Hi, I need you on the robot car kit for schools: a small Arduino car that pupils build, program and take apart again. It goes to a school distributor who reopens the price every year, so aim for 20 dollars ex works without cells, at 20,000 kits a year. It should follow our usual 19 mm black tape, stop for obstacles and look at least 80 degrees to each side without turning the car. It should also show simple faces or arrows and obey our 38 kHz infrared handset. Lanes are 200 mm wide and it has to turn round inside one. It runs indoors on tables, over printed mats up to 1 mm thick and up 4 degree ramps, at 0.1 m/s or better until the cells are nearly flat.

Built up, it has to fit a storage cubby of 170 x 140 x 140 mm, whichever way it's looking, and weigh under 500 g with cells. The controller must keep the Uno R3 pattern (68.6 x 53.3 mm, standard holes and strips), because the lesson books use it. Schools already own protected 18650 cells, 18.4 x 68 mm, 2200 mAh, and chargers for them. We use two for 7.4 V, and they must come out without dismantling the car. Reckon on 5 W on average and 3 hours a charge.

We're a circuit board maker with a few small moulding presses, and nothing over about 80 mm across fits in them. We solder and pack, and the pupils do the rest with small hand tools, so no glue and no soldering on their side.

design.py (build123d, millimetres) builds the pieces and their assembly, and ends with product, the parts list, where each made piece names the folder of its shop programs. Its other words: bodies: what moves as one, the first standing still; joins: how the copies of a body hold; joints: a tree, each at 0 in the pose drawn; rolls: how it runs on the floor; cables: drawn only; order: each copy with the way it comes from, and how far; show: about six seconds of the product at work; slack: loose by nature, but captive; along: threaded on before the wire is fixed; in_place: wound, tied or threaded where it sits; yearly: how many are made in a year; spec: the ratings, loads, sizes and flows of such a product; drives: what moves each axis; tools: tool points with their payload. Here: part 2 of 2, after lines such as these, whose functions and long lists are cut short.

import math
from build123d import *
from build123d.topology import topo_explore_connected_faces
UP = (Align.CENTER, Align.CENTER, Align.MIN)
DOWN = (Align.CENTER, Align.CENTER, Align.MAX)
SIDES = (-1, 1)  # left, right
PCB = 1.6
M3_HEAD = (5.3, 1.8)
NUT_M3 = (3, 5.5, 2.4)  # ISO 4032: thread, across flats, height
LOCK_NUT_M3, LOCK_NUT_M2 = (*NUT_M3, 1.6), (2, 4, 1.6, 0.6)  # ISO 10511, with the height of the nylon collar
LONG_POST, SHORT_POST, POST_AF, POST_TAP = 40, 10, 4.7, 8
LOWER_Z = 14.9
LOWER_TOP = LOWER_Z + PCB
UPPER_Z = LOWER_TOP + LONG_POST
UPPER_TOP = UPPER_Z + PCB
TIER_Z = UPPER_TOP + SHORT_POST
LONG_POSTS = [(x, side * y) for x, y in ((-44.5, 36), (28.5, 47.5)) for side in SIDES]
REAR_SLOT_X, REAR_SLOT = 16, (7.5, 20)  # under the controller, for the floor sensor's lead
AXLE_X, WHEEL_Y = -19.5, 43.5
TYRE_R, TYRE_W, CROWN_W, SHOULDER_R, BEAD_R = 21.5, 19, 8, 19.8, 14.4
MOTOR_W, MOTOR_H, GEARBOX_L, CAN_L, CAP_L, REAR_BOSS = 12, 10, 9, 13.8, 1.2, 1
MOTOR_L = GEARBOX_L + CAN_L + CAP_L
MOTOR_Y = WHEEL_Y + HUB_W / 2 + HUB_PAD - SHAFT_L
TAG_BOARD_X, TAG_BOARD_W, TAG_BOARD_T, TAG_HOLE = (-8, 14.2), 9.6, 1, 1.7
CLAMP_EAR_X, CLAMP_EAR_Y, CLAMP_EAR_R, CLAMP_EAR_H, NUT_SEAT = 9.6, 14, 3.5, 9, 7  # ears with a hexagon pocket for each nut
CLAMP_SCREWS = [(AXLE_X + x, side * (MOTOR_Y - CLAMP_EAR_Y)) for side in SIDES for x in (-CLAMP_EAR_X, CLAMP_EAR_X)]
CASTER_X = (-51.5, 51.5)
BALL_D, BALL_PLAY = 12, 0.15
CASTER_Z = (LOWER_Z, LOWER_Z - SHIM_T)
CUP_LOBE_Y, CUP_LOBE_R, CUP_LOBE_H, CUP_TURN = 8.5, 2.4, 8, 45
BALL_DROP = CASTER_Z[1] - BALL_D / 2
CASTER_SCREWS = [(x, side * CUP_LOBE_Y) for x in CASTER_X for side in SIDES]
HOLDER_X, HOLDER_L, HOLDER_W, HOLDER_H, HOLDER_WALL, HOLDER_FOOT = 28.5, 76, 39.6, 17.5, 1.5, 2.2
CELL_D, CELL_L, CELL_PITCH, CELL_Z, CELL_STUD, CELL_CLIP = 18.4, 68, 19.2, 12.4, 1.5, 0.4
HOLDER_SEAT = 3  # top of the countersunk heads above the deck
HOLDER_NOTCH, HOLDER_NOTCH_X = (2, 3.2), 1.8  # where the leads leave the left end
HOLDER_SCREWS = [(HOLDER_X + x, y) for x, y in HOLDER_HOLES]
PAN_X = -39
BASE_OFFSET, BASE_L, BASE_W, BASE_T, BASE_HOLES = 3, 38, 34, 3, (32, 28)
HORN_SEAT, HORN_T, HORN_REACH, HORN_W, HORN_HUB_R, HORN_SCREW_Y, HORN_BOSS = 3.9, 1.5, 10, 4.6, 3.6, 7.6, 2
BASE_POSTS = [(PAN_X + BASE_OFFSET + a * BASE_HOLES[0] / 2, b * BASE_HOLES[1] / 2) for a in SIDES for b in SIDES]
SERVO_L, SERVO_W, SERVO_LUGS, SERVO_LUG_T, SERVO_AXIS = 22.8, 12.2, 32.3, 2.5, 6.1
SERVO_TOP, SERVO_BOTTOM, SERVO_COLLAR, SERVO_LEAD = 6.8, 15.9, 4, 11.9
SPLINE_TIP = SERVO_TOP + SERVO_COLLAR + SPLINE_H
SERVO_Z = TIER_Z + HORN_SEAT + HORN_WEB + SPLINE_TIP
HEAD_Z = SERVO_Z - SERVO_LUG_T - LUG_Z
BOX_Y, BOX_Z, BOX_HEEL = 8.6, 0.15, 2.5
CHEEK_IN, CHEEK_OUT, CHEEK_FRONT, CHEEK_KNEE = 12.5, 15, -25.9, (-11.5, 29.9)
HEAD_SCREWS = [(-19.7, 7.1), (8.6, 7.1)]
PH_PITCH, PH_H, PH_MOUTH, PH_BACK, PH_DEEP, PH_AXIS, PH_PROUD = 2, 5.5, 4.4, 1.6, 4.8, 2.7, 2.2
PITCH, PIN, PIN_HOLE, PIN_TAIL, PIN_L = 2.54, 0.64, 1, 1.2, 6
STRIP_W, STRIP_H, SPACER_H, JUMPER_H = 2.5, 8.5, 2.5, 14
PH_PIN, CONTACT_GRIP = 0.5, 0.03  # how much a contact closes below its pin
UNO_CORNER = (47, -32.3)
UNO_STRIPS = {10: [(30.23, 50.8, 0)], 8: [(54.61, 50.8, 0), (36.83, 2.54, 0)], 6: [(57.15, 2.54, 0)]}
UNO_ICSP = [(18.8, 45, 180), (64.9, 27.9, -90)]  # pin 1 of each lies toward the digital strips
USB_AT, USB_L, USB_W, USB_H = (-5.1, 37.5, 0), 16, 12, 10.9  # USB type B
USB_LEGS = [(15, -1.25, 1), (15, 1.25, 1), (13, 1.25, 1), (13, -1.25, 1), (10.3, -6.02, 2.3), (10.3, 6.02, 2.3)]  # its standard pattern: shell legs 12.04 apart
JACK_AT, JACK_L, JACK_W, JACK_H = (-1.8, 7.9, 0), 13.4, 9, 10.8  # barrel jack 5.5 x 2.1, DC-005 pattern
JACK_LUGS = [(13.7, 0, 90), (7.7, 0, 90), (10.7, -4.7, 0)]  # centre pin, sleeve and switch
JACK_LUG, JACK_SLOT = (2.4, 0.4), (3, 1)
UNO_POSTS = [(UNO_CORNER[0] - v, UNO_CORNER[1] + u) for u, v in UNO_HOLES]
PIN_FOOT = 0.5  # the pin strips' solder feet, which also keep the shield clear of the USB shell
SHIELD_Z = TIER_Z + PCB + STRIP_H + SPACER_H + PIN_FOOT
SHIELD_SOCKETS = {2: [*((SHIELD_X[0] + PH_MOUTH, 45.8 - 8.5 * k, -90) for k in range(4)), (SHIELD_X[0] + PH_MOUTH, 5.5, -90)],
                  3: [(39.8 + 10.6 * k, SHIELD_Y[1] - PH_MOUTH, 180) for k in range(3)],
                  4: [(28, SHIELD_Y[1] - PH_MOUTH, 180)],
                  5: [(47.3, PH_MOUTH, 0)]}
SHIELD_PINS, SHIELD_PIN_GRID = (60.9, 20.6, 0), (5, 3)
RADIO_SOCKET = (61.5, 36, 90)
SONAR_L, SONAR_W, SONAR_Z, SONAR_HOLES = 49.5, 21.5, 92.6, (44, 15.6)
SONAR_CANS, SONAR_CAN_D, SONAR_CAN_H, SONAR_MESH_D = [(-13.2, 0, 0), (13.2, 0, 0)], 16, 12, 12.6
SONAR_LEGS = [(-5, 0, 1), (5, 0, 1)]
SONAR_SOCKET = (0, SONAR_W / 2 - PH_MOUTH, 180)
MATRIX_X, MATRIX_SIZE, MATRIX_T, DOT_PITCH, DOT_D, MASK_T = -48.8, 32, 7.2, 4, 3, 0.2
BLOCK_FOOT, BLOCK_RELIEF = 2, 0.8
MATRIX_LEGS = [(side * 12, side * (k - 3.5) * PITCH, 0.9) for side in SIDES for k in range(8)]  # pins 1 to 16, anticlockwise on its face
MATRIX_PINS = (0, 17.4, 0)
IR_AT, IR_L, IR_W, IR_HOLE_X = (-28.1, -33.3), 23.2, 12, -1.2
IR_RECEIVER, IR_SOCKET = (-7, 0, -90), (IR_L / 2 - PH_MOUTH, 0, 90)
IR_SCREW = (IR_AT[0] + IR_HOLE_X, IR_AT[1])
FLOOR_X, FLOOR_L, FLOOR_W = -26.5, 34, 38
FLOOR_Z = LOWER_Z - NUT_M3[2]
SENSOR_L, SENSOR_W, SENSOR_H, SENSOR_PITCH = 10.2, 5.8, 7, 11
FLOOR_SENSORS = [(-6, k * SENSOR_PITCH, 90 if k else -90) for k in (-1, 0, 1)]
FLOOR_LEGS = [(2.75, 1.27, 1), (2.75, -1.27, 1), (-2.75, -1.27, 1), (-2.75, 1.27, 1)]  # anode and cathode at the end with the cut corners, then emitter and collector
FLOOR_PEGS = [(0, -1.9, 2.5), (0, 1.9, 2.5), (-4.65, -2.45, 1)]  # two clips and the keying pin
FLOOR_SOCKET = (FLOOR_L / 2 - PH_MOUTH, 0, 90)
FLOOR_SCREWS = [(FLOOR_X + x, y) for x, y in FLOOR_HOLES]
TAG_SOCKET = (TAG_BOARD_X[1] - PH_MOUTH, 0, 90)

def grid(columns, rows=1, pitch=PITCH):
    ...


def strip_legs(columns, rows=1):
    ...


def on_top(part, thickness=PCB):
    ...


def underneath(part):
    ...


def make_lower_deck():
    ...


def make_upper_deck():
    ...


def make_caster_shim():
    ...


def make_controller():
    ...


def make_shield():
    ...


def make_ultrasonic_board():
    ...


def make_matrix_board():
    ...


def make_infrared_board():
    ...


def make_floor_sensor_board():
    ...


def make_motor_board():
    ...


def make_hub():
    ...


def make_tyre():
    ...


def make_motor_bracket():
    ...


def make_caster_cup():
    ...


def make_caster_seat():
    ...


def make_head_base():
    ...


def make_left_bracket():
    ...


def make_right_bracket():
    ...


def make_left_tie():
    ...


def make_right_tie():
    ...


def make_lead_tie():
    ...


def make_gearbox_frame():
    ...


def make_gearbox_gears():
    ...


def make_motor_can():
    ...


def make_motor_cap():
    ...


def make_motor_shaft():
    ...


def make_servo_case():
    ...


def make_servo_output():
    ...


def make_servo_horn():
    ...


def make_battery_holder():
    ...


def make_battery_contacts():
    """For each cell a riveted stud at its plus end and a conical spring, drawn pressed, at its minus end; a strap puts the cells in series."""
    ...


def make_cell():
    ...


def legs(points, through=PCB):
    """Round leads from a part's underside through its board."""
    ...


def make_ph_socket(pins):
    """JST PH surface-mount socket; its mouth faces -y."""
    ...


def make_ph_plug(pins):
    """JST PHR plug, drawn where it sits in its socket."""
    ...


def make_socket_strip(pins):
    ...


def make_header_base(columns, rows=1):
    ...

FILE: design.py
def make_header_pins(columns, rows=1):
    with BuildPart() as pins:
        with Locations(*[(x, y, -PCB - PIN_TAIL) for x, y in grid(columns, rows)]):
            Box(PIN, PIN, PIN_TAIL + PCB + SPACER_H + PIN_L, align=UP)
    return pins.part


def make_pin_strip(pins):
    """Surface-mount pin strip under the shield."""
    with BuildPart() as strip:
        with Locations((0, 0, PIN_FOOT)):
            Box(pins * PITCH, STRIP_W, SPACER_H, align=UP)
            with Locations(*grid(pins + 1, 2)):  # break-off notches
                Box(0.7, 0.7, SPACER_H, rotation=(0, 0, 45), align=UP, mode=Mode.SUBTRACT)
        with Locations(*grid(pins)):
            Box(PIN, 2.2, PIN_FOOT, align=UP)
            Box(PIN, PIN, PIN_FOOT + SPACER_H + PIN_L, align=UP)
    return strip.part


def make_jumper_plug(pins):
    with BuildPart() as plug:
        Box(pins * PITCH - 0.04, STRIP_W, JUMPER_H, align=UP)
        with Locations(*grid(pins)):
            Box(PIN - CONTACT_GRIP, PIN - CONTACT_GRIP, PIN_L + 0.5, align=UP, mode=Mode.SUBTRACT)
            with Locations((0, 0, JUMPER_H)):
                Box(1.7, 1.7, 2, align=DOWN, mode=Mode.SUBTRACT)
            with Locations((0, STRIP_W / 2, 8.5)):  # window of the contact's catch
                Box(1.4, 0.6, 2.5, mode=Mode.SUBTRACT)
    return plug.part


def make_usb_shell():
    with BuildPart() as shell:
        with Locations((USB_L / 2, 0)):
            Box(USB_L, USB_W, USB_H, align=UP)
        fillet(shell.edges().filter_by(Axis.X).group_by(Axis.Z)[-1], 0.6)
        with BuildSketch(Plane.YZ) as mouth:
            with Locations((0, USB_H / 2)):
                Rectangle(8.45, 7.78)
            chamfer(mouth.vertices().group_by(Axis.Y)[-1], 1.4)
        extrude(amount=9, mode=Mode.SUBTRACT)
        for side in SIDES:
            with Locations((USB_L - 3.2, side * USB_W / 2)):  # seam of the folded back plate
                Box(0.3, 0.5, USB_H, align=UP, mode=Mode.SUBTRACT)
            with Locations(*[(USB_L - x, side * USB_W / 2, z) for x, z in ((1.6, USB_H / 2), (5, 3.2), (5, USB_H - 3.2))]):  # staking holes
                Cylinder(0.8, 0.8, rotation=(90, 0, 0), mode=Mode.SUBTRACT)
        add(legs(USB_LEGS[:4]))
        with Locations(*[(x, y, 1) for x, y, _ in USB_LEGS[4:]]):  # the side walls run on down as two legs
            Box(2, 0.4, 1 + PCB + PIN_TAIL, align=DOWN)
    return shell.part


def make_usb_tongue():
    with BuildPart() as tongue:
        with Locations((4.9, 0, USB_H / 2)):
            Box(8.2, 5.4, 3.1)
        chamfer(tongue.edges().group_by(Axis.X)[0], 0.3)
    return tongue.part


def make_power_jack():
    axis = JACK_H - JACK_W / 2
    with BuildPart() as jack:
        with Locations((1.7, 0)):
            Box(3.4, JACK_W, JACK_H, align=UP)
        with Locations((JACK_L / 2, 0)):
            Box(JACK_L, JACK_W - 0.6, axis, align=UP)
            with Locations((0, 0, axis)):
                Cylinder(JACK_W / 2 - 0.3, JACK_L, rotation=(0, 90, 0))
        with BuildSketch(Plane.YZ):
            with Locations((0, axis)):
                Circle(3.15)
                Circle(1, mode=Mode.SUBTRACT)
        extrude(amount=9.5, mode=Mode.SUBTRACT)
        with Locations(*[on_top(lug, 0) for lug in JACK_LUGS]):
            Box(*JACK_LUG, PCB + PIN_TAIL, align=DOWN)
        with Locations(on_top(JACK_LUGS[0], 0), on_top(JACK_LUGS[2], 0)):  # these two lugs run up the outside
            Box(JACK_LUG[0], 1.2, axis - 1, align=UP)
    return jack.part


def make_transducer():
    with BuildPart() as can:
        Cylinder(SONAR_CAN_D / 2, SONAR_CAN_H, align=UP)
        fillet(can.edges().group_by(Axis.Z)[-1], 0.6)
        with Locations((0, 0, SONAR_CAN_H)):
            Hole(SONAR_MESH_D / 2, 6)
        with Locations((0, 0, SONAR_CAN_H - 6)):  # the radiating cone on its piezo disc
            Cone(1.2, 3.5, 2.5, align=UP)
        add(legs(SONAR_LEGS))
    return can.part


def make_transducer_mesh():
    with BuildPart() as mesh:
        with BuildSketch(Plane.XY.offset(SONAR_CAN_H - 0.8)):
            Circle(SONAR_MESH_D / 2)
            with Locations(*[p for p in grid(11, 11, 1.1) if math.hypot(*p) < SONAR_MESH_D / 2 - 0.6]):
                Rectangle(0.55, 0.55, rotation=45, mode=Mode.SUBTRACT)
        extrude(amount=0.2)
    return mesh.part


def make_matrix_block():
    with BuildPart() as block:
        with Locations((0, 0, BLOCK_RELIEF)):
            Box(MATRIX_SIZE, MATRIX_SIZE, MATRIX_T - MASK_T - BLOCK_RELIEF, align=UP)
            with Locations(*grid(8, 8, DOT_PITCH)):
                Cylinder(DOT_D / 2, MATRIX_T - BLOCK_RELIEF, align=UP)
            add(legs(MATRIX_LEGS, PCB + BLOCK_RELIEF))
        with Locations(*grid(2, 2, MATRIX_SIZE - BLOCK_FOOT), ((MATRIX_SIZE - BLOCK_FOOT) / 2, 0)):  # a foot at each corner, and one that marks the side
            Box(BLOCK_FOOT, BLOCK_FOOT, BLOCK_RELIEF, align=UP)
    return block.part


def make_matrix_mask():
    with BuildPart() as mask:
        with BuildSketch(Plane.XY.offset(MATRIX_T - MASK_T)):
            Rectangle(MATRIX_SIZE - 0.4, MATRIX_SIZE - 0.4)
            with Locations(*grid(8, 8, DOT_PITCH)):
                Circle(DOT_D / 2, mode=Mode.SUBTRACT)
        extrude(amount=MASK_T)
    return mask.part


def make_infrared_receiver():
    with BuildPart() as receiver:
        Box(6.4, 3.6, 7.6, align=UP)
        chamfer(receiver.edges().group_by(Axis.Z)[-1], 0.4)
        with Locations((0, -1.4, 4.6)):
            Sphere(2.1, -75, 75, rotation=(90, 0, 0))
        add(legs(strip_legs(3)))
    return receiver.part


def make_reflective_sensor():
    lens_r, body_h = 1.5, 5.2
    with BuildPart() as sensor:
        with BuildSketch() as outline:
            Rectangle(SENSOR_L, SENSOR_W)
            chamfer(outline.vertices().group_by(Axis.X)[-1], 1.6)
        extrude(amount=body_h)
        Box(1, SENSOR_W, SENSOR_H, align=UP)  # wall between the two lenses
        with Locations(*[(side * 2.3, 0, body_h) for side in SIDES]):
            Sphere(lens_r)
        add(legs(FLOOR_LEGS))
        add(legs(FLOOR_PEGS, PCB - 0.4))
    return sensor.part


# ---------------------------------------------------------------- standard parts

def make_ball():
    with BuildPart() as ball:
        Sphere(BALL_D / 2)
    return ball.part


def make_post(length):
    with BuildPart() as post:
        with BuildSketch():
            RegularPolygon(POST_AF / 2, 6, major_radius=False, rotation=30)
        extrude(amount=length)
        with Locations((0, 0, 0), (0, 0, length)):
            Cylinder(1.5, 2 * POST_TAP, mode=Mode.SUBTRACT)
    return post.part


def cross_recess(size, top):
    with BuildPart() as recess:
        with Locations((0, 0, top)):
            Cone(size / 8, size / 2, size * 0.55, align=DOWN)
        with BuildSketch(Plane.XY.offset(top)):
            Rectangle(size, size / 4)
            Rectangle(size / 4, size)
        extrude(amount=-size, mode=Mode.INTERSECT)
    return recess.part


def make_pan_screw(d, length, head_d, head_h, pointed=False):
    tip_r, tip_l = (0.2, 0.8 * d) if pointed else (0.38 * d, 0.12 * d)
    with BuildPart() as screw:
        with BuildSketch(Plane.XZ):
            with BuildLine():
                Polyline((0.28 * head_d, head_h), (0, head_h), (0, -length), (tip_r, -length), (d / 2, tip_l - length), (d / 2, 0), (head_d / 2, 0), (head_d / 2, 0.4 * head_h))
                TangentArc((head_d / 2, 0.4 * head_h), (0.28 * head_d, head_h), tangent=(-0.15, 1))
            make_face()
        revolve(axis=Axis.Z)
        add(cross_recess(0.54 * head_d, head_h), mode=Mode.SUBTRACT)
    return screw.part


def make_countersunk_screw():
    with BuildPart() as screw:
        Cylinder(1.5, 10, align=DOWN)
        Cone(1.5, 3.36, 1.86, align=DOWN)
        with BuildSketch():
            RegularPolygon(1, 6, major_radius=False)
        extrude(amount=-1.3, mode=Mode.SUBTRACT)
    return screw.part


def make_nut(d, flats, height, collar=0):
    with BuildPart() as nut:
        with BuildSketch():
            RegularPolygon(flats / 2, 6, major_radius=False, rotation=30)
        extrude(amount=height)
        with Locations((0, 0, height + collar)):
            if collar:
                Cone(0.475 * flats, 0.4 * flats, collar, align=DOWN)
            Hole(d / 2, height + collar)
    return nut.part


# ---------------------------------------------------------------- places

FLIP = Rot(180, 0, 0)
AT_MOTOR = [Pos(AXLE_X, side * MOTOR_Y, TYRE_R) * Rot(0, 0, 90 + 90 * side) * Rot(90, 0, 0) for side in SIDES]
AT_WHEEL = [motor * Pos(0, 0, WHEEL_Y - MOTOR_Y) for motor in AT_MOTOR]
AT_MOTOR_BOARD = [motor * Pos(0, 0, -MOTOR_L - REAR_BOSS) * Rot(0, 0, 90 + 90 * side) * FLIP for motor, side in zip(AT_MOTOR, SIDES)]
AT_CASTER = [Pos(x, 0, z) * Rot(0, 0, 90 - CUP_TURN) for x, z in zip(CASTER_X, CASTER_Z)]
AT_HOLDER = Pos(HOLDER_X, 0, LOWER_TOP)
AT_CELL = [AT_HOLDER * Pos(side * CELL_PITCH / 2, side * (CELL_L + CELL_STUD + HOLDER_WALL - HOLDER_L / 2), CELL_Z) * Rot(90 * side, 0, 0) for side in SIDES]
AT_UNO, AT_SHIELD = (Pos(*UNO_CORNER, z) * Rot(0, 0, 90) for z in (TIER_Z, SHIELD_Z))
AT_HEAD = Pos(PAN_X, 0, HEAD_Z)
AT_SERVO = Pos(PAN_X, 0, SERVO_Z) * FLIP
AT_SONAR = Pos(PAN_X + CHEEK_FRONT - PCB, 0, SONAR_Z) * Plane.YZ.location
AT_MATRIX = Pos(MATRIX_X, 0, LOWER_TOP + LONG_POST / 2) * Plane.YZ.location
AT_IR = Pos(*IR_AT, UPPER_TOP)
AT_FLOOR = Pos(FLOOR_X, 0, FLOOR_Z) * FLIP
AT_LEAD_TIE = Pos(-8, 13.5, 94) * Rot(0, 0, 14)

# Each PH socket by its number of pins: its board and its place
PH_SOCKETS = {pins: [("Shield-1", AT_SHIELD * on_top(part)) for part in parts] for pins, parts in SHIELD_SOCKETS.items()}
PH_SOCKETS[2] += [(f"Motor board-{k + 1}", at * on_top(TAG_SOCKET, TAG_BOARD_T)) for k, at in enumerate(AT_MOTOR_BOARD)]
PH_SOCKETS[3] += [("Infrared board-1", AT_IR * on_top(IR_SOCKET))]
PH_SOCKETS[4] += [("Ultrasonic board-1", AT_SONAR * on_top(SONAR_SOCKET))]
PH_SOCKETS[5] += [("Floor sensor board-1", AT_FLOOR * on_top(FLOOR_SOCKET))]
PLUGGED = {2: [0, 3, 4, 5, 6], 4: [0, 1], 5: [0, 1]}
AT_PLUG = {pins: [PH_SOCKETS[pins][k][1] for k in used] for pins, used in PLUGGED.items()}
AT_SERVO_PLUG = AT_SHIELD * on_top(SHIELD_PINS) * Pos(2 * PITCH, 0, SPACER_H) * Rot(0, 0, 90)
AT_MATRIX_PLUG = [AT_SHIELD * on_top(SHIELD_PINS) * Pos(-PITCH / 2, -PITCH, SPACER_H), AT_MATRIX * on_top(MATRIX_PINS) * Pos(0, 0, SPACER_H)]


def at_each(points, z, turn=Rot(0, 0, 0)):
    return [Pos(x, y, z) * turn for x, y in points]


# Screws and nuts by what they hold
M3_SCREWS = {"long posts, below": at_each(LONG_POSTS, LOWER_Z, FLIP), "head posts": at_each(BASE_POSTS, UPPER_Z, FLIP), "controller posts": at_each(UNO_POSTS, UPPER_Z, FLIP),
             "infrared board": at_each([IR_SCREW], UPPER_TOP + PCB), "controller": at_each(UNO_POSTS[2:], TIER_Z + PCB),
             "head base": at_each(BASE_POSTS, TIER_Z + BASE_T), "long posts, above": at_each(LONG_POSTS, UPPER_TOP)}
M3_NUTS = {"spacers": at_each(FLOOR_SCREWS, FLOOR_Z), "infrared board": at_each([IR_SCREW], UPPER_Z, FLIP)}
M3_LOCK_NUTS = {"floor sensor": at_each(FLOOR_SCREWS, FLOOR_Z - PCB, FLIP), "holder": at_each(HOLDER_SCREWS, LOWER_Z, FLIP)}
SHORT_TAPPERS = {"nose caster": at_each(CASTER_SCREWS[:2], LOWER_TOP), "horn": at_each([(PAN_X, side * HORN_SCREW_Y) for side in SIDES], TIER_Z + HORN_SEAT + HORN_T)}


def copies(part, places):
    places = sum(places.values(), []) if isinstance(places, dict) else places
    return [place * part for place in places]


if __name__ == "__main__":
    assembly = Compound(children=[
        Pos(0, 0, LOWER_Z) * make_lower_deck(),  # Lower deck-1
        Pos(0, 0, UPPER_Z) * make_upper_deck(),  # Upper deck-1
        *copies(make_post(LONG_POST), at_each(LONG_POSTS, LOWER_TOP)),  # Long post
        *copies(make_post(SHORT_POST), at_each(BASE_POSTS + UNO_POSTS, UPPER_TOP)),  # Short post
        *copies(make_hub(), AT_WHEEL),  # Hub
        *copies(make_tyre(), AT_WHEEL),  # Tyre
        *copies(make_gearbox_frame(), AT_MOTOR),  # Gearbox frame
        *copies(make_gearbox_gears(), AT_MOTOR),  # Gearbox gears
        *copies(make_motor_can(), AT_MOTOR),  # Motor can
        *copies(make_motor_cap(), AT_MOTOR),  # Motor cap
        *copies(make_motor_shaft(), AT_MOTOR),  # Motor shaft
        *copies(make_motor_board(), AT_MOTOR_BOARD),  # Motor board
        *copies(make_motor_bracket(), [Pos(AXLE_X, side * MOTOR_Y, LOWER_TOP) * Rot(0, 0, 90 + 90 * side) for side in SIDES]),  # Motor bracket
        *copies(make_caster_cup(), AT_CASTER),  # Caster cup
        *copies(make_caster_seat(), AT_CASTER),  # Caster seat
        *copies(make_ball(), [Pos(x, 0, z - BALL_DROP) for x, z in zip(CASTER_X, CASTER_Z)]),  # Caster ball
        Pos(CASTER_X[1], 0, CASTER_Z[1]) * make_caster_shim(),  # Caster shim-1
        AT_HOLDER * make_battery_holder(),  # Battery holder-1
        AT_HOLDER * make_battery_contacts(),  # Battery contacts-1
        *copies(make_cell(), AT_CELL),  # Cell
        Pos(PAN_X, 0, TIER_Z) * make_head_base(),  # Head base-1
        AT_HEAD * make_left_bracket(),  # Left bracket-1
        AT_HEAD * make_right_bracket(),  # Right bracket-1
        AT_SERVO * make_servo_case(),  # Servo case-1
        AT_SERVO * make_servo_output(),  # Servo output-1
        AT_SERVO * make_servo_horn(),  # Servo horn-1
        AT_HEAD * make_left_tie(),  # Left tie-1
        AT_HEAD * make_right_tie(),  # Right tie-1
        AT_LEAD_TIE * make_lead_tie(),  # Lead tie-1
        AT_SONAR * make_ultrasonic_board(),  # Ultrasonic board-1
        *copies(make_transducer(), [AT_SONAR * underneath(can) for can in SONAR_CANS]),  # Transducer
        *copies(make_transducer_mesh(), [AT_SONAR * underneath(can) for can in SONAR_CANS]),  # Transducer mesh
        AT_MATRIX * make_matrix_board(),  # Matrix board-1
        AT_MATRIX * FLIP * make_matrix_block(),  # Matrix block-1
        AT_MATRIX * FLIP * make_matrix_mask(),  # Matrix mask-1
        AT_MATRIX * on_top(MATRIX_PINS) * make_header_base(4),  # Matrix header-1
        AT_MATRIX * on_top(MATRIX_PINS) * make_header_pins(4),  # Matrix header pins-1
        AT_IR * make_infrared_board(),  # Infrared board-1
        AT_IR * on_top(IR_RECEIVER) * make_infrared_receiver(),  # Infrared receiver-1
        AT_FLOOR * make_floor_sensor_board(),  # Floor sensor board-1
        *copies(make_reflective_sensor(), [AT_FLOOR * on_top(part) for part in FLOOR_SENSORS]),  # Reflective sensor
        AT_UNO * make_controller(),  # Controller-1
        AT_UNO * on_top(USB_AT) * make_usb_shell(),  # USB shell-1
        AT_UNO * on_top(USB_AT) * make_usb_tongue(),  # USB tongue-1
        AT_UNO * on_top(JACK_AT) * make_power_jack(),  # Power jack-1
        *copies(make_header_base(3, 2), [AT_UNO * on_top(part) for part in UNO_ICSP]),  # Programming header
        *copies(make_header_pins(3, 2), [AT_UNO * on_top(part) for part in UNO_ICSP]),  # Programming header pins
        *copies(make_socket_strip(10), [AT_UNO * on_top(part) for part in UNO_STRIPS[10]]),  # Socket strip 10
        *copies(make_socket_strip(8), [AT_UNO * on_top(part) for part in UNO_STRIPS[8]]),  # Socket strip 8
        *copies(make_socket_strip(6), [AT_UNO * on_top(part) for part in UNO_STRIPS[6]]),  # Socket strip 6
        AT_SHIELD * make_shield(),  # Shield-1
        *copies(make_pin_strip(10), [AT_SHIELD * underneath(part) for part in UNO_STRIPS[10]]),  # Pin strip 10
        *copies(make_pin_strip(8), [AT_SHIELD * underneath(part) for part in UNO_STRIPS[8]]),  # Pin strip 8
        *copies(make_pin_strip(6), [AT_SHIELD * underneath(part) for part in UNO_STRIPS[6]]),  # Pin strip 6
        AT_SHIELD * on_top(RADIO_SOCKET) * make_socket_strip(4),  # Radio socket-1
        AT_SHIELD * on_top(SHIELD_PINS) * make_header_base(*SHIELD_PIN_GRID),  # Shield header-1
        AT_SHIELD * on_top(SHIELD_PINS) * make_header_pins(*SHIELD_PIN_GRID),  # Shield header pins-1
        *copies(make_ph_socket(2), [at for _, at in PH_SOCKETS[2]]),  # Socket PH2
        *copies(make_ph_socket(3), [at for _, at in PH_SOCKETS[3]]),  # Socket PH3
        *copies(make_ph_socket(4), [at for _, at in PH_SOCKETS[4]]),  # Socket PH4
        *copies(make_ph_socket(5), [at for _, at in PH_SOCKETS[5]]),  # Socket PH5
        *copies(make_ph_plug(2), AT_PLUG[2]),  # Plug PH2
        *copies(make_ph_plug(4), AT_PLUG[4]),  # Plug PH4
        *copies(make_ph_plug(5), AT_PLUG[5]),  # Plug PH5
        AT_SERVO_PLUG * make_jumper_plug(3),  # Servo plug-1
        *copies(make_jumper_plug(4), AT_MATRIX_PLUG),  # Matrix plug
        *copies(make_pan_screw(3, 6, *M3_HEAD), M3_SCREWS),  # Screw M3x6
        *copies(make_pan_screw(3, 6, 4.4, 1.5), at_each(UNO_POSTS[:1], TIER_Z + PCB)),  # Small-head screw
        *copies(make_pan_screw(3, 10, *M3_HEAD), at_each(FLOOR_SCREWS, LOWER_TOP)),  # Screw M3x10
        *copies(make_countersunk_screw(), at_each(HOLDER_SCREWS, LOWER_TOP + HOLDER_SEAT)),  # Countersunk screw
        *copies(make_nut(*NUT_M3), M3_NUTS),  # Nut M3
        *copies(make_pan_screw(2, 12, 4, 1.6), at_each(CLAMP_SCREWS, LOWER_Z, FLIP)),  # Screw M2x12
        *copies(make_nut(*LOCK_NUT_M3), M3_LOCK_NUTS),  # Lock nut M3
        *copies(make_nut(*LOCK_NUT_M2), at_each(CLAMP_SCREWS, LOWER_TOP + NUT_SEAT)),  # Lock nut M2
        Pos(PAN_X, 0, TIER_Z + HORN_SEAT) * FLIP * make_pan_screw(2, 5, 4, 1.6),  # Horn screw-1
        *copies(make_pan_screw(2.2, 6.5, 4.2, 1.8, True), SHORT_TAPPERS),  # Short tapping screw
        *copies(make_pan_screw(2.2, 9.5, 4.2, 1.8, True), at_each(CASTER_SCREWS[2:], LOWER_TOP)),  # Tail caster screw
        *copies(make_pan_screw(2.2, 16, 4.2, 1.8, True), [AT_HEAD * Pos(x, -BOX_Y, z) * Rot(90, 0, 0) for x, z in HEAD_SCREWS]),  # Long tapping screw
    ])


# ---------------------------------------------------------------- product

def named(piece, *numbers):
    return [f"{piece}-{k}" for k in numbers]


def batch(piece, table, *keys):
    """The copies of a fastener that stand under these keys of its table."""
    uses = [key for key, places in table.items() for _ in places]
    return [f"{piece}-{k + 1}" for k, use in enumerate(uses) if use in keys]


def way(place, vector=(0, 0, 1)):
    return [round(v, 6) for v in (place * Pos(vector)).position - place.position]


def put(names, direction=None, travel=30):
    step = {"put": [names] if isinstance(names, str) else names}
    return step | {"from": direction, "travel": travel} if direction else step


def group(name, *steps):
    return {"group": name, "steps": list(steps)}


def made(folder, material, finish):
    return {"folder": folder, "material": material, "finish": finish}


def bought(name, material, finish, grams, **more):
    return {"bought": name, "material": material, "finish": finish, "grams": grams, **more}


def threads(d, pitch, *spans, male=False):
    return [{"male": male, "d": d, "pitch": pitch, "from": [0, 0, a], "to": [0, 0, b]} for a, b in spans]


def m3_screw(head, length, grams):
    return bought(f"{head} machine screw M3 x {length}, cross recess", "steel", "nickel", grams, threads=threads(3, 0.5, (0, -length), male=True))


def plug_end(place, pitch, mouth, out, back=0):
    """Where the wires leave a plug: the point, the way out, and the step from one wire to the next."""
    return (place * Pos(mouth)).position, Vector(way(place, out)), Vector(way(place, (pitch, 0, 0))) * (-1 if back else 1)


def ph_end(place, back=0):
    return plug_end(place, PH_PITCH, (0, 1 - PH_MOUTH - PH_PROUD, PH_AXIS), (0, -1, 0), back)


def jumper_end(place, back=0):
    return plug_end(place, PITCH, (0, 0, JUMPER_H - 1.5), (0, 0, 1), back)


def lead(colours, d, start, route, end, on_head=0):
    """Wires side by side from one end along the route (x, y, z, the way across) to the other. The first points may ride on the head."""
    spine = [start[0], *(Vector(row[:3]) for row in route), end[0]]
    steps = [start[2], *(Vector(row[3]).normalized() * d for row in route), end[2]]
    headings = [start[1], *((b - a).normalized() + (c - b).normalized() for a, b, c in zip(spine, spine[1:], spine[2:])), -end[1]]
    return [{"d": d, "finish": f"{colour} plastic",
             "through": [["head" if k < on_head else "chassis", [round(v, 2) for v in point + step * (n - (len(colours) - 1) / 2)], [round(v, 3) for v in heading.normalized()]]
                         for k, (point, step, heading) in enumerate(zip(spine, steps, headings))]} for n, colour in enumerate(colours)]


X, Y, Z = (1, 0, 0), (0, 1, 0), (0, 0, 1)
ABOVE, BELOW, AHEAD, BEHIND, LEFT, RIGHT = [0, 0, 1], [0, 0, -1], [-1, 0, 0], [1, 0, 0], [0, -1, 0], [0, 1, 0]
BLACK, YELLOW, CREAM, WHITE = "black plastic", "#e8cf12 plastic", "#efe6cf plastic", "white plastic"
MOTOR = "N20 geared DC motor, open spur gears 100:1, 6 V, 100 rpm, 0.4 A stalled"
SERVO = "SG90 micro servo, 9 g, 5 V, 0.15 N m"
HOLDER = "battery holder 2 x 18650, 76 x 40 x 20, leads, 7.4 V"
TRANSDUCER = "ultrasonic transducer 16 mm, 40 kHz"
MATRIX = "LED matrix block 1088AS, 8 x 8, red, 32 mm, common cathode"
MOTOR_PARTS = ("Gearbox frame", "Gearbox gears", "Motor can", "Motor cap", "Motor shaft")
STRIP_COPIES = [(pins, k + 1) for pins, parts in UNO_STRIPS.items() for k in range(len(parts))]
SOCKETS_ON = {}
for pins, sockets in PH_SOCKETS.items():
    for k, (owner, _) in enumerate(sockets):
        SOCKETS_ON.setdefault(owner, []).append(f"Socket PH{pins}-{k + 1}")
PLUGS = [(f"Plug PH{pins}-{n + 1}", f"Socket PH{pins}-{k + 1}", PH_SOCKETS[pins][k][1]) for pins, used in PLUGGED.items() for n, k in enumerate(used)]
SOLDERED = {"Controller-1": ["USB shell-1", "Power jack-1", *named("Programming header pins", 1, 2), *(f"Socket strip {pins}-{k}" for pins, k in STRIP_COPIES)],
            "Shield-1": ["Radio socket-1", "Shield header pins-1", *(f"Pin strip {pins}-{k}" for pins, k in STRIP_COPIES)],
            "Ultrasonic board-1": named("Transducer", 1, 2), "Matrix board-1": ["Matrix block-1", "Matrix header pins-1"], "Infrared board-1": ["Infrared receiver-1"],
            "Floor sensor board-1": named("Reflective sensor", 1, 2, 3), "Motor board-1": ["Motor cap-1"], "Motor board-2": ["Motor cap-2"]}


def plug_steps(*names):
    return [put(plug, way(place, (0, -1, 0)), 7) for plug, _, place in PLUGS if plug in names]

def battery_wire(colour, side, route):
    """From the shield's plug along the route, in at a notch of the holder and up to its contact."""
    point, out, step = ph_end(AT_PLUG[2][2])
    end, low = -HOLDER_L / 2, LOWER_TOP + HOLDER_FOOT + HOLDER_NOTCH[1] / 2
    route = [*route, (HOLDER_X - side * HOLDER_NOTCH_X, end - 0.8, low), (HOLDER_X - side * HOLDER_NOTCH_X, end + 1.6, low), (HOLDER_X - side * 6, end + 3, low + 1)]
    tag = Vector(HOLDER_X - side * CELL_PITCH / 2, end + HOLDER_WALL + 0.5, LOWER_TOP + CELL_Z - 5.4)
    return lead([colour], 1.4, (point + step * side / 2, out, step), [(*row, X) for row in route], (tag, Vector(side, 0, -1).normalized(), Vector(X)))


product = {
    "name": "Robot car",
    "yearly": 20000,
    "pieces": {
        "Lower deck": made("lower_deck", "FR4", "black"),
        "Upper deck": made("upper_deck", "FR4", "black"),
        "Controller": made("controller", "FR4", "black"),
        "Shield": made("shield", "FR4", "black"),
        "Ultrasonic board": made("ultrasonic_board", "FR4", "black"),
        "Matrix board": made("matrix_board", "FR4", "black"),
        "Infrared board": made("infrared_board", "FR4", "black"),
        "Floor sensor board": made("floor_sensor_board", "FR4", "black"),
        "Motor board": made("motor_board", "FR4", "black"),
        "Hub": made("hub", "ABS", YELLOW),
        "Tyre": made("tyre", "rubber NR", "black rubber"),
        "Motor bracket": made("motor_bracket", "ABS", WHITE),
        "Caster cup": made("caster_cup", "acetal (POM)", WHITE),
        "Caster seat": made("caster_seat", "acetal (POM)", WHITE),
        "Caster shim": made("caster_shim", "FR4", "black"),
        "Head base": made("head_base", "ABS", BLACK),
        "Left bracket": made("left_bracket", "ABS", BLACK),
        "Right bracket": made("right_bracket", "ABS", BLACK),
        "Long post": bought("hexagon standoff M3 x 40, female-female, 4.7 across flats, brass", "brass", "brass", 5.5,
                            threads=threads(3, 0.5, (0, POST_TAP), (LONG_POST, LONG_POST - POST_TAP))),
        "Short post": bought("hexagon standoff M3 x 10, female-female, 4.7 across flats, brass", "brass", "brass", 1.1, threads=threads(3, 0.5, (0, SHORT_POST))),
        "Gearbox frame": bought(MOTOR, "brass", "brass", 2.8),
        "Gearbox gears": bought(MOTOR, "steel", "blackened steel", 0.6),
        "Motor can": bought(MOTOR, "steel", "zinc steel", 5.3),
        "Motor cap": bought(MOTOR, "PA6", BLACK, 0.3),
        "Motor shaft": bought(MOTOR, "steel", "steel", 1),
        "Servo case": bought(SERVO, "ABS", "#1c1c22 plastic", 8.5),
        "Servo output": bought(SERVO, "acetal (POM)", WHITE, 0.5, threads=threads(2, 0.4, (SPLINE_TIP, SPLINE_TIP - 4.5))),
        "Servo horn": bought("servo horn, two arms, 20 teeth, trimmed to 20 mm", "PA6", BLACK, 0.3),
        "Caster ball": {"bought": "BALL 12", "finish": "stainless steel"},
        "Battery holder": bought(HOLDER, "PP", BLACK, 12),
        "Battery contacts": bought(HOLDER, "spring steel, nickel plated", "nickel", 2.2, flexible=True),
        "Cell": bought("protected lithium-ion cell 18650, 18.4 x 68 with its protection board, 3.7 V 2200 mAh", "steel", "#a81418 plastic", 46),
        "Left tie": bought("cable tie 2.5 x 100, nylon, 80 N", "PA6", BLACK, 0.3, flexible=True),
        "Right tie": bought("cable tie 2.5 x 100, nylon, 80 N", "PA6", BLACK, 0.3, flexible=True),
        "Lead tie": bought("cable tie 2.5 x 100, nylon, 80 N", "PA6", BLACK, 0.1, flexible=True),
        "Transducer": bought(TRANSDUCER, "aluminium", "aluminium", 1.9),
        "Transducer mesh": bought(TRANSDUCER, "steel", "blackened steel", 0.1),
        "Matrix block": bought(MATRIX, "epoxy in a white reflector", "#e4e2da plastic", 7.5),
        "Matrix mask": bought(MATRIX, "PET", "#3c3c3e plastic", 0.1),
        "Infrared receiver": bought("infrared receiver TSOP34838, 38 kHz, 5 V", "epoxy", BLACK, 0.4),
        "Reflective sensor": bought("reflective infrared sensor TCRT5000, emitter 20 mA and phototransistor", "PC", BLACK, 0.3),
        "USB shell": bought("USB type B socket, right angle", "brass, nickel plated", "nickel", 3),
        "USB tongue": bought("USB type B socket, right angle", "PBT-GF30", WHITE, 0.4),
        "Power jack": bought("DC socket 5.5 x 2.1 for boards, 2.5 A", "PBT-GF30", BLACK, 1.4),
        "Radio socket": bought("pin socket 1 x 4, 2.54", "PBT-GF30", YELLOW, 0.3),
        **{f"Socket strip {pins}": bought(f"pin socket 1 x {pins}, 2.54", "PBT-GF30", YELLOW, round(0.075 * pins, 2)) for pins in UNO_STRIPS},
        **{f"Pin strip {pins}": bought(f"pin header 1 x {pins}, 2.54, surface mount", "brass pins in PA6", YELLOW, round(0.05 * pins, 2)) for pins in UNO_STRIPS},
        **{piece: entry for name, size, pins in (("Matrix header", "1 x 4", 4), ("Programming header", "2 x 3", 6), ("Shield header", "3 x 5", 15)) for piece, entry in
           ((name, bought(f"pin header {size}, 2.54", "PBT-GF30", YELLOW, round(0.02 * pins, 2))), (f"{name} pins", bought(f"pin header {size}, 2.54", "brass", "tin", round(0.04 * pins, 2))))},
        **{f"Socket PH{pins}": bought(f"JST PH socket, {pins} pins, side entry, 2 A", "brass pins in PA6", CREAM, round(0.15 * pins, 2)) for pins in PH_SOCKETS},
        **{f"Plug PH{pins}": bought(f"JST PH plug, {pins} crimp contacts, 2 A", "brass contacts in PA6", WHITE, round(0.08 * pins, 2)) for pins in PLUGGED},
        "Servo plug": bought("jumper plug 1 x 3, 2.54, crimp contacts", "brass contacts in PA6", BLACK, 0.4),
        "Matrix plug": bought("jumper plug 1 x 4, 2.54, crimp contacts", "brass contacts in PA6", BLACK, 0.5),
        "Screw M3x6": m3_screw("round-head", 6, 0.55),
        "Screw M3x10": m3_screw("round-head", 10, 0.7),
        "Small-head screw": m3_screw("small-head", 6, 0.45),
        "Countersunk screw": {"bought": "ISO10642 M3x10", "finish": "nickel"},
        "Screw M2x12": {"bought": "ISO7045 M2x12", "finish": "nickel"},
        "Horn screw": {"bought": "ISO7045 M2x5", "finish": "nickel"},
        "Short tapping screw": {"bought": "TAPPING 2.2x6.5", "finish": "nickel"},
        "Tail caster screw": {"bought": "TAPPING 2.2x9.5", "finish": "nickel"},
        "Long tapping screw": {"bought": "TAPPING 2.2x16", "finish": "blackened steel"},
        "Nut M3": {"bought": "ISO4032 M3", "finish": "nickel"},
        "Lock nut M3": {"bought": "ISO10511 M3", "finish": "nickel"},
        "Lock nut M2": {"bought": "ISO10511 M2", "finish": "nickel"},
    },
    "bodies": {
        "chassis": ["Lower deck-1"],
        "left wheel": ["Motor shaft-1", "Hub-1", "Tyre-1"],
        "right wheel": ["Motor shaft-2", "Hub-2", "Tyre-2"],
        "head": ["Servo case-1", "Left bracket-1", "Right bracket-1", "Ultrasonic board-1", "Socket PH4-2", "Plug PH4-2", "Left tie-1", "Right tie-1",
                 *named("Transducer", 1, 2), *named("Transducer mesh", 1, 2), *named("Long tapping screw", 1, 2)],
        "nose ball": ["Caster ball-1"],
        "tail ball": ["Caster ball-2"],
    },
    "joins": [
        *([part, owner, "solder"] for table in (SOLDERED, SOCKETS_ON) for owner, parts in table.items() for part in parts),
        *([plug, socket, "press"] for plug, socket, _ in PLUGS),
        *([f"Pin strip {pins}-{k}", f"Socket strip {pins}-{k}", "press"] for pins, k in STRIP_COPIES),
        ["Servo plug-1", "Shield header pins-1", "press"], ["Matrix plug-1", "Shield header pins-1", "press"], ["Matrix plug-2", "Matrix header pins-1", "press"],
        *([f"{a}-{k}", f"{b}-{k}", "press"] for a, b in (("Hub", "Motor shaft"), ("Tyre", "Hub"), ("Caster seat", "Caster cup")) for k in (1, 2)),
        *([cell, "Battery holder-1", "snap"] for cell in named("Cell", 1, 2)), ["Matrix mask-1", "Matrix block-1", "glue"],
        *([tie, part, "tie"] for tie, cheek in (("Left tie-1", "Left bracket-1"), ("Right tie-1", "Right bracket-1")) for part in (cheek, "Ultrasonic board-1")),
    ],
    "joints": [
        *({"name": name, "type": "hinge", "on": "chassis", "moves": name, "at": [AXLE_X, side * WHEEL_Y, TYRE_R], "axis": LEFT} for name, side in zip(("left wheel", "right wheel"), SIDES)),
        {"name": "pan", "type": "hinge", "on": "chassis", "moves": "head", "at": [PAN_X, 0, SERVO_Z - SERVO_TOP - SERVO_COLLAR], "axis": ABOVE, "range": [-90, 90]},
        *({"name": name, "type": "ball", "on": "chassis", "moves": name, "at": [x, 0, z - BALL_DROP], "axis": ABOVE, "slack": True} for name, x, z in zip(("nose ball", "tail ball"), CASTER_X, CASTER_Z)),
    ],
    "drives": [
        {"joint": "left wheel", "by": ["Gearbox frame-1", "Motor shaft-1"], "rated": 0.03, "peak": 0.12, "speed": 600},
        {"joint": "right wheel", "by": ["Gearbox frame-2", "Motor shaft-2"], "rated": 0.03, "peak": 0.12, "speed": 600},
        {"joint": "pan", "by": ["Servo case-1", "Servo output-1"], "rated": 0.05, "peak": 0.15, "speed": 600},
    ],
    "tools": [{"on": "Ultrasonic board-1", "at": [PAN_X + CHEEK_FRONT - PCB - SONAR_CAN_H, 0, SONAR_Z], "payload_kg": 0}],
    "rolls": {"along": AHEAD, "wheels": [["left wheel", "Tyre-1"], ["right wheel", "Tyre-2"]]},
    # Rails
    #   Battery, 7.4 V, 2 A: two protected cells in series, red from the rear cell's plus and black from the front cell's minus,
    #   to the shield's rearmost PH2 socket, then its 2 A fuse and two switched transistors back to back, which also block reversed cells.
    #   The cells are charged outside the car. With all three motors stalled they give 1.7 A.
    #   Motor rail, 7.4 V, 0.8 A with both motors stalled: the L298P (2 A a bridge), which loses about 1.6 V and runs at 78 % duty at most.
    #   Servo, 5.3 V, 0.7 A at stall: the shield's 3 A step-down converter, which loses 0.6 W with the logic's load on top.
    #   Logic, 5 V, 0.36 A: from that converter through a diode, or from USB, or from the jack by the controller's own step-down converter (0.2 W lost at 12 V).
    #   It feeds the controller's chips, the shield's inverter and the L298P's logic, the matrix and the three sensor boards.
    # Loads
    #   Left motor: bridge A (D2 direction, D6 speed), first PH2 socket, 2 wires. Right motor: bridge B (D4, D5), fourth PH2 socket, 2 wires.
    #   Both speed lines are on Timer0, which leaves Timer1 to the servo and Timer2 to the infrared receiver.
    #   Servo: D10 through 1 k, 3 wires to the pin header. Ultrasonic board: D12, D13, 4 wires. Matrix: A4, A5, 4 wires. Floor sensor: D7 to D9, 5 wires.
    "cables": [
        *lead(["#138a74", "white", "red", "black"], 1.4, ph_end(AT_PLUG[4][1]),
              [(-60.5, 0, 112.5, LEFT), (-53.5, -1, 119, LEFT), (-41, 0.3, 120.3, LEFT), (-28, 2, 115, LEFT), (-21.3, 1.2, 103.5, LEFT), (-18.3, -2.5, 93, LEFT)],
              ph_end(AT_PLUG[4][0], back=1), on_head=3),
        *lead(["#6b3a22", "red", "orange"], 1.1, (Vector(PAN_X + SERVO_AXIS - 0.8, 0, SERVO_Z + SERVO_LEAD), Vector(X), Vector(0, 1.1, 0)),
              [(-28.8, 1, 103.8, Y), (-29.5, 4, 109.8, Y), (-25.3, 6.5, 114.2, Y), (-20, 9.5, 108.5, Y), (-19, 11, 96.5, Y), (-8, 13.5, 92.8, Y), (3, 16, 89.6, Y), (9, 17.5, 91.2, Y), (9, 17.5, 97, Y), (3, 16, 98.4, Y),
               (-8, 13.5, 94, Y), (-14, 15, 90.8, Y), (-19.5, 16.8, 92.3, Y), (-19.5, 16.8, 98, Y), (-14, 15, 99.3, Y), (-8, 13.5, 95.2, Y), (3, 20, 95, (-1, 1, 0)), (14, 27, 98.5, (-1, 1, 0)), (21.5, 30, 104, (-1, 0.5, 0))],
              jumper_end(AT_SERVO_PLUG), on_head=3),
        *lead(["#f08a50", "red", "#c05a48", "#4a4a4a"], 1.4, jumper_end(AT_MATRIX_PLUG[0]),
              [(27.5, 26, 106, Y), (22, 23.5, 108.3, Y), (9, 15, 101.5, Y), (-4.5, 6, 93, Y), (-11.8, 3.5, 83.3, Y), (-13.8, 2.5, 70, Y), (-16.5, 1.5, 57.5, Y), (-22, 0.5, 51.5, Y)],
              jumper_end(AT_MATRIX_PLUG[1])),
        *lead(["black", "red"], 1.4, ph_end(AT_PLUG[2][0], back=1),
              [(4.5, -40.5, 87, (-1, -0.5, 0)), (13.5, -46, 89, (0, -1, -0.5)), (21.6, -52, 86, LEFT), (25, -54, 78.4, LEFT), (21.4, -53, 69.3, LEFT), (13, -49.5, 61.5, LEFT), (2, -46, 57.5, LEFT),
               (-6, -38, 51.5, (1, -1, 0)), (-12, -20, 44, X), (-1.5, -12, 36.5, (-1, 0, -1)), (2.8, -12.1, 28, AHEAD)], ph_end(AT_PLUG[2][3], back=1)),
        *lead(["black", "red"], 1.4, ph_end(AT_PLUG[2][1], back=1),
              [(28.5, -40, 85.8, AHEAD), (25.5, -46, 85.8, (-1, 1, 0)), (18.5, -47.5, 84, Y), (10.4, -47, 77, Y), (5, -47, 66.2, Y), (0, -45, 58, Y),
               (-2, -36, 49, (-1, 0.5, 0)), (-7, -12, 45, AHEAD), (-6, 8, 41, AHEAD), (0, 11.5, 36, AHEAD), (2.8, 12.1, 28, AHEAD)], ph_end(AT_PLUG[2][4], back=1)),
        *battery_wire("red", -1, [(38.5, -39.5, 84.5), (33, -42, 80), (24.3, -43, 73.5), (12, -44, 63), (9.5, -44.5, 56), (20, -42, 50), (33, -41.5, 42), (39, -41, 30), (36.5, -41, 21)]),
        *battery_wire("black", 1, [(40.5, -39.5, 85.5), (34, -42, 82), (23.5, -43, 75), (10, -44, 63.5), (7.5, -44.5, 56), (19, -43.5, 51), (32, -43, 43.5), (37.6, -42.6, 30), (35, -42.6, 19), (29, -41.8, 18.6)]),
        *lead(["red", "white", "black", "red", "black"], 1.3, ph_end(AT_PLUG[5][0]),
              [(55, 14, 83, Y), (60, 11, 75, Y), (55, 8, 65, Y), (40, 4, 62.5, Y), (24, -2, 62.5, Y), (REAR_SLOT_X, -3, 57.3, Y), (7, -2, 52, Y), (1.5, -1, 40, Y), (1, 0, 25, Y), (0, 0, 14.5, Y)],
              ph_end(AT_PLUG[5][1], back=1)),
    ],
    "order": [
        put("Lower deck-1"),
        *(group(f"caster {k}", put(f"Caster cup-{k}"), put(f"Caster ball-{k}", ABOVE), put(f"Caster seat-{k}", ABOVE)) for k in (1, 2)),
        put("@caster 1", BELOW), put(batch("Short tapping screw", SHORT_TAPPERS, "nose caster"), ABOVE),
        put("Caster shim-1", BELOW), put("@caster 2", BELOW), put(named("Tail caster screw", 1, 2), ABOVE),
        put(named("Screw M3x10", 1, 2), ABOVE), put(batch("Nut M3", M3_NUTS, "spacers"), BELOW),
        *(step for k, side in zip((1, 2), (LEFT, RIGHT)) for step in (
            group(f"motor board {k}", put(f"Motor board-{k}"), put(SOCKETS_ON[f"Motor board-{k}"], way(AT_MOTOR_BOARD[k - 1]))),
            group(f"motor {k}", put([f"{part}-{k}" for part in MOTOR_PARTS]), put(f"@motor board {k}", way(AT_MOTOR_BOARD[k - 1]))),
            put(f"@motor {k}", ABOVE), put(f"Motor bracket-{k}", ABOVE))),
        put(named("Lock nut M2", 1, 2, 3, 4), ABOVE), put(named("Screw M2x12", 1, 2, 3, 4), BELOW),
        group("floor sensor", put("Floor sensor board-1"), put(SOLDERED["Floor sensor board-1"] + SOCKETS_ON["Floor sensor board-1"], BELOW), *plug_steps("Plug PH5-2")),
        put("@floor sensor", BELOW), put(batch("Lock nut M3", M3_LOCK_NUTS, "floor sensor"), BELOW),
        *(step for k, side in zip((1, 2), (LEFT, RIGHT)) for step in (
            group(f"wheel {k}", put(f"Hub-{k}"), put(f"Tyre-{k}", side)), put(f"@wheel {k}", side))),
        put(["Battery holder-1", "Battery contacts-1"], ABOVE), put(named("Countersunk screw", 1, 2), ABOVE), put(batch("Lock nut M3", M3_LOCK_NUTS, "holder"), BELOW),
        *plug_steps("Plug PH2-4", "Plug PH2-5"),
        put(named("Long post", 1, 2, 3, 4), ABOVE), put(batch("Screw M3x6", M3_SCREWS, "long posts, below"), BELOW),
        group("matrix", put("Matrix board-1"), put(["Matrix block-1", "Matrix mask-1"], AHEAD), put(["Matrix header-1", "Matrix header pins-1"], BEHIND), put("Matrix plug-2", BEHIND)),
        put("@matrix", ABOVE),
        group("infrared", put("Infrared board-1"), put(["Infrared receiver-1", *SOCKETS_ON["Infrared board-1"]], ABOVE)),
        group("controller", put("Controller-1"), put(["USB shell-1", "USB tongue-1"], ABOVE), put("Power jack-1", ABOVE),
              *(put([f"Programming header-{k}", f"Programming header pins-{k}"], ABOVE) for k in (1, 2)), put([f"Socket strip {pins}-{k}" for pins, k in STRIP_COPIES], ABOVE)),
        group("shield", put("Shield-1"), put([*SOCKETS_ON["Shield-1"], "Radio socket-1"], ABOVE), put(["Shield header-1", "Shield header pins-1"], ABOVE),
              put([f"Pin strip {pins}-{k}" for pins, k in STRIP_COPIES], BELOW)),
        group("ultrasonic", put("Ultrasonic board-1"), *(put([f"Transducer-{k}", f"Transducer mesh-{k}"], AHEAD) for k in (1, 2)), put(SOCKETS_ON["Ultrasonic board-1"], BEHIND)),
        group("bracket", put(["Servo case-1", "Servo output-1"]), put("Right bracket-1", RIGHT), put("Left bracket-1", LEFT), put(named("Long tapping screw", 1, 2), LEFT)),
        group("head", put("Head base-1"), put(named("Short post", 1, 2, 3, 4), BELOW), put(batch("Screw M3x6", M3_SCREWS, "head base"), ABOVE),
              put("Servo horn-1", ABOVE), put(batch("Short tapping screw", SHORT_TAPPERS, "horn"), ABOVE), put("@bracket", ABOVE), put("Horn screw-1", BELOW),
              put("@ultrasonic", AHEAD), {"put": ["Left tie-1", "Right tie-1"], "in_place": "tied"}),
        group("upper deck", put("Upper deck-1"), put(named("Short post", 5, 6, 7, 8), ABOVE), put(batch("Screw M3x6", M3_SCREWS, "controller posts"), BELOW),
              put("@infrared", ABOVE), put(batch("Screw M3x6", M3_SCREWS, "infrared board"), ABOVE), put(batch("Nut M3", M3_NUTS, "infrared board"), BELOW),
              put("@controller", ABOVE), put(batch("Screw M3x6", M3_SCREWS, "controller") + named("Small-head screw", 1), ABOVE), put("@shield", ABOVE),
              put("@head", ABOVE), put(batch("Screw M3x6", M3_SCREWS, "head posts"), BELOW)),
        put("@upper deck", ABOVE), put(batch("Screw M3x6", M3_SCREWS, "long posts, above"), ABOVE),
        *plug_steps("Plug PH2-1", "Plug PH2-2", "Plug PH2-3", "Plug PH4-1", "Plug PH4-2", "Plug PH5-1"),
        put("Servo plug-1", ABOVE), put("Matrix plug-1", ABOVE), {"put": ["Lead tie-1"], "in_place": "tied"},
        *({"put": [cell], "path": [[0, 0, 14], [60, 0, 0]]} for cell in named("Cell", 1, 2)),  # in from the tail, between the decks
    ],
    "show": [{"move": {"roll": 200}, "seconds": 1.4}, {"move": {"pan": 80}, "seconds": 0.7}, {"move": {"pan": -80}, "seconds": 1.1}, {"move": {"pan": 0}, "seconds": 0.6},
             {"move": {"roll": 100}, "seconds": 0.9}, {"move": {"roll": 300}, "seconds": 1.4}],
    "spec": {"grams": 420, "volts": 7.4, "watts": 5, "run_hours": 3},
}
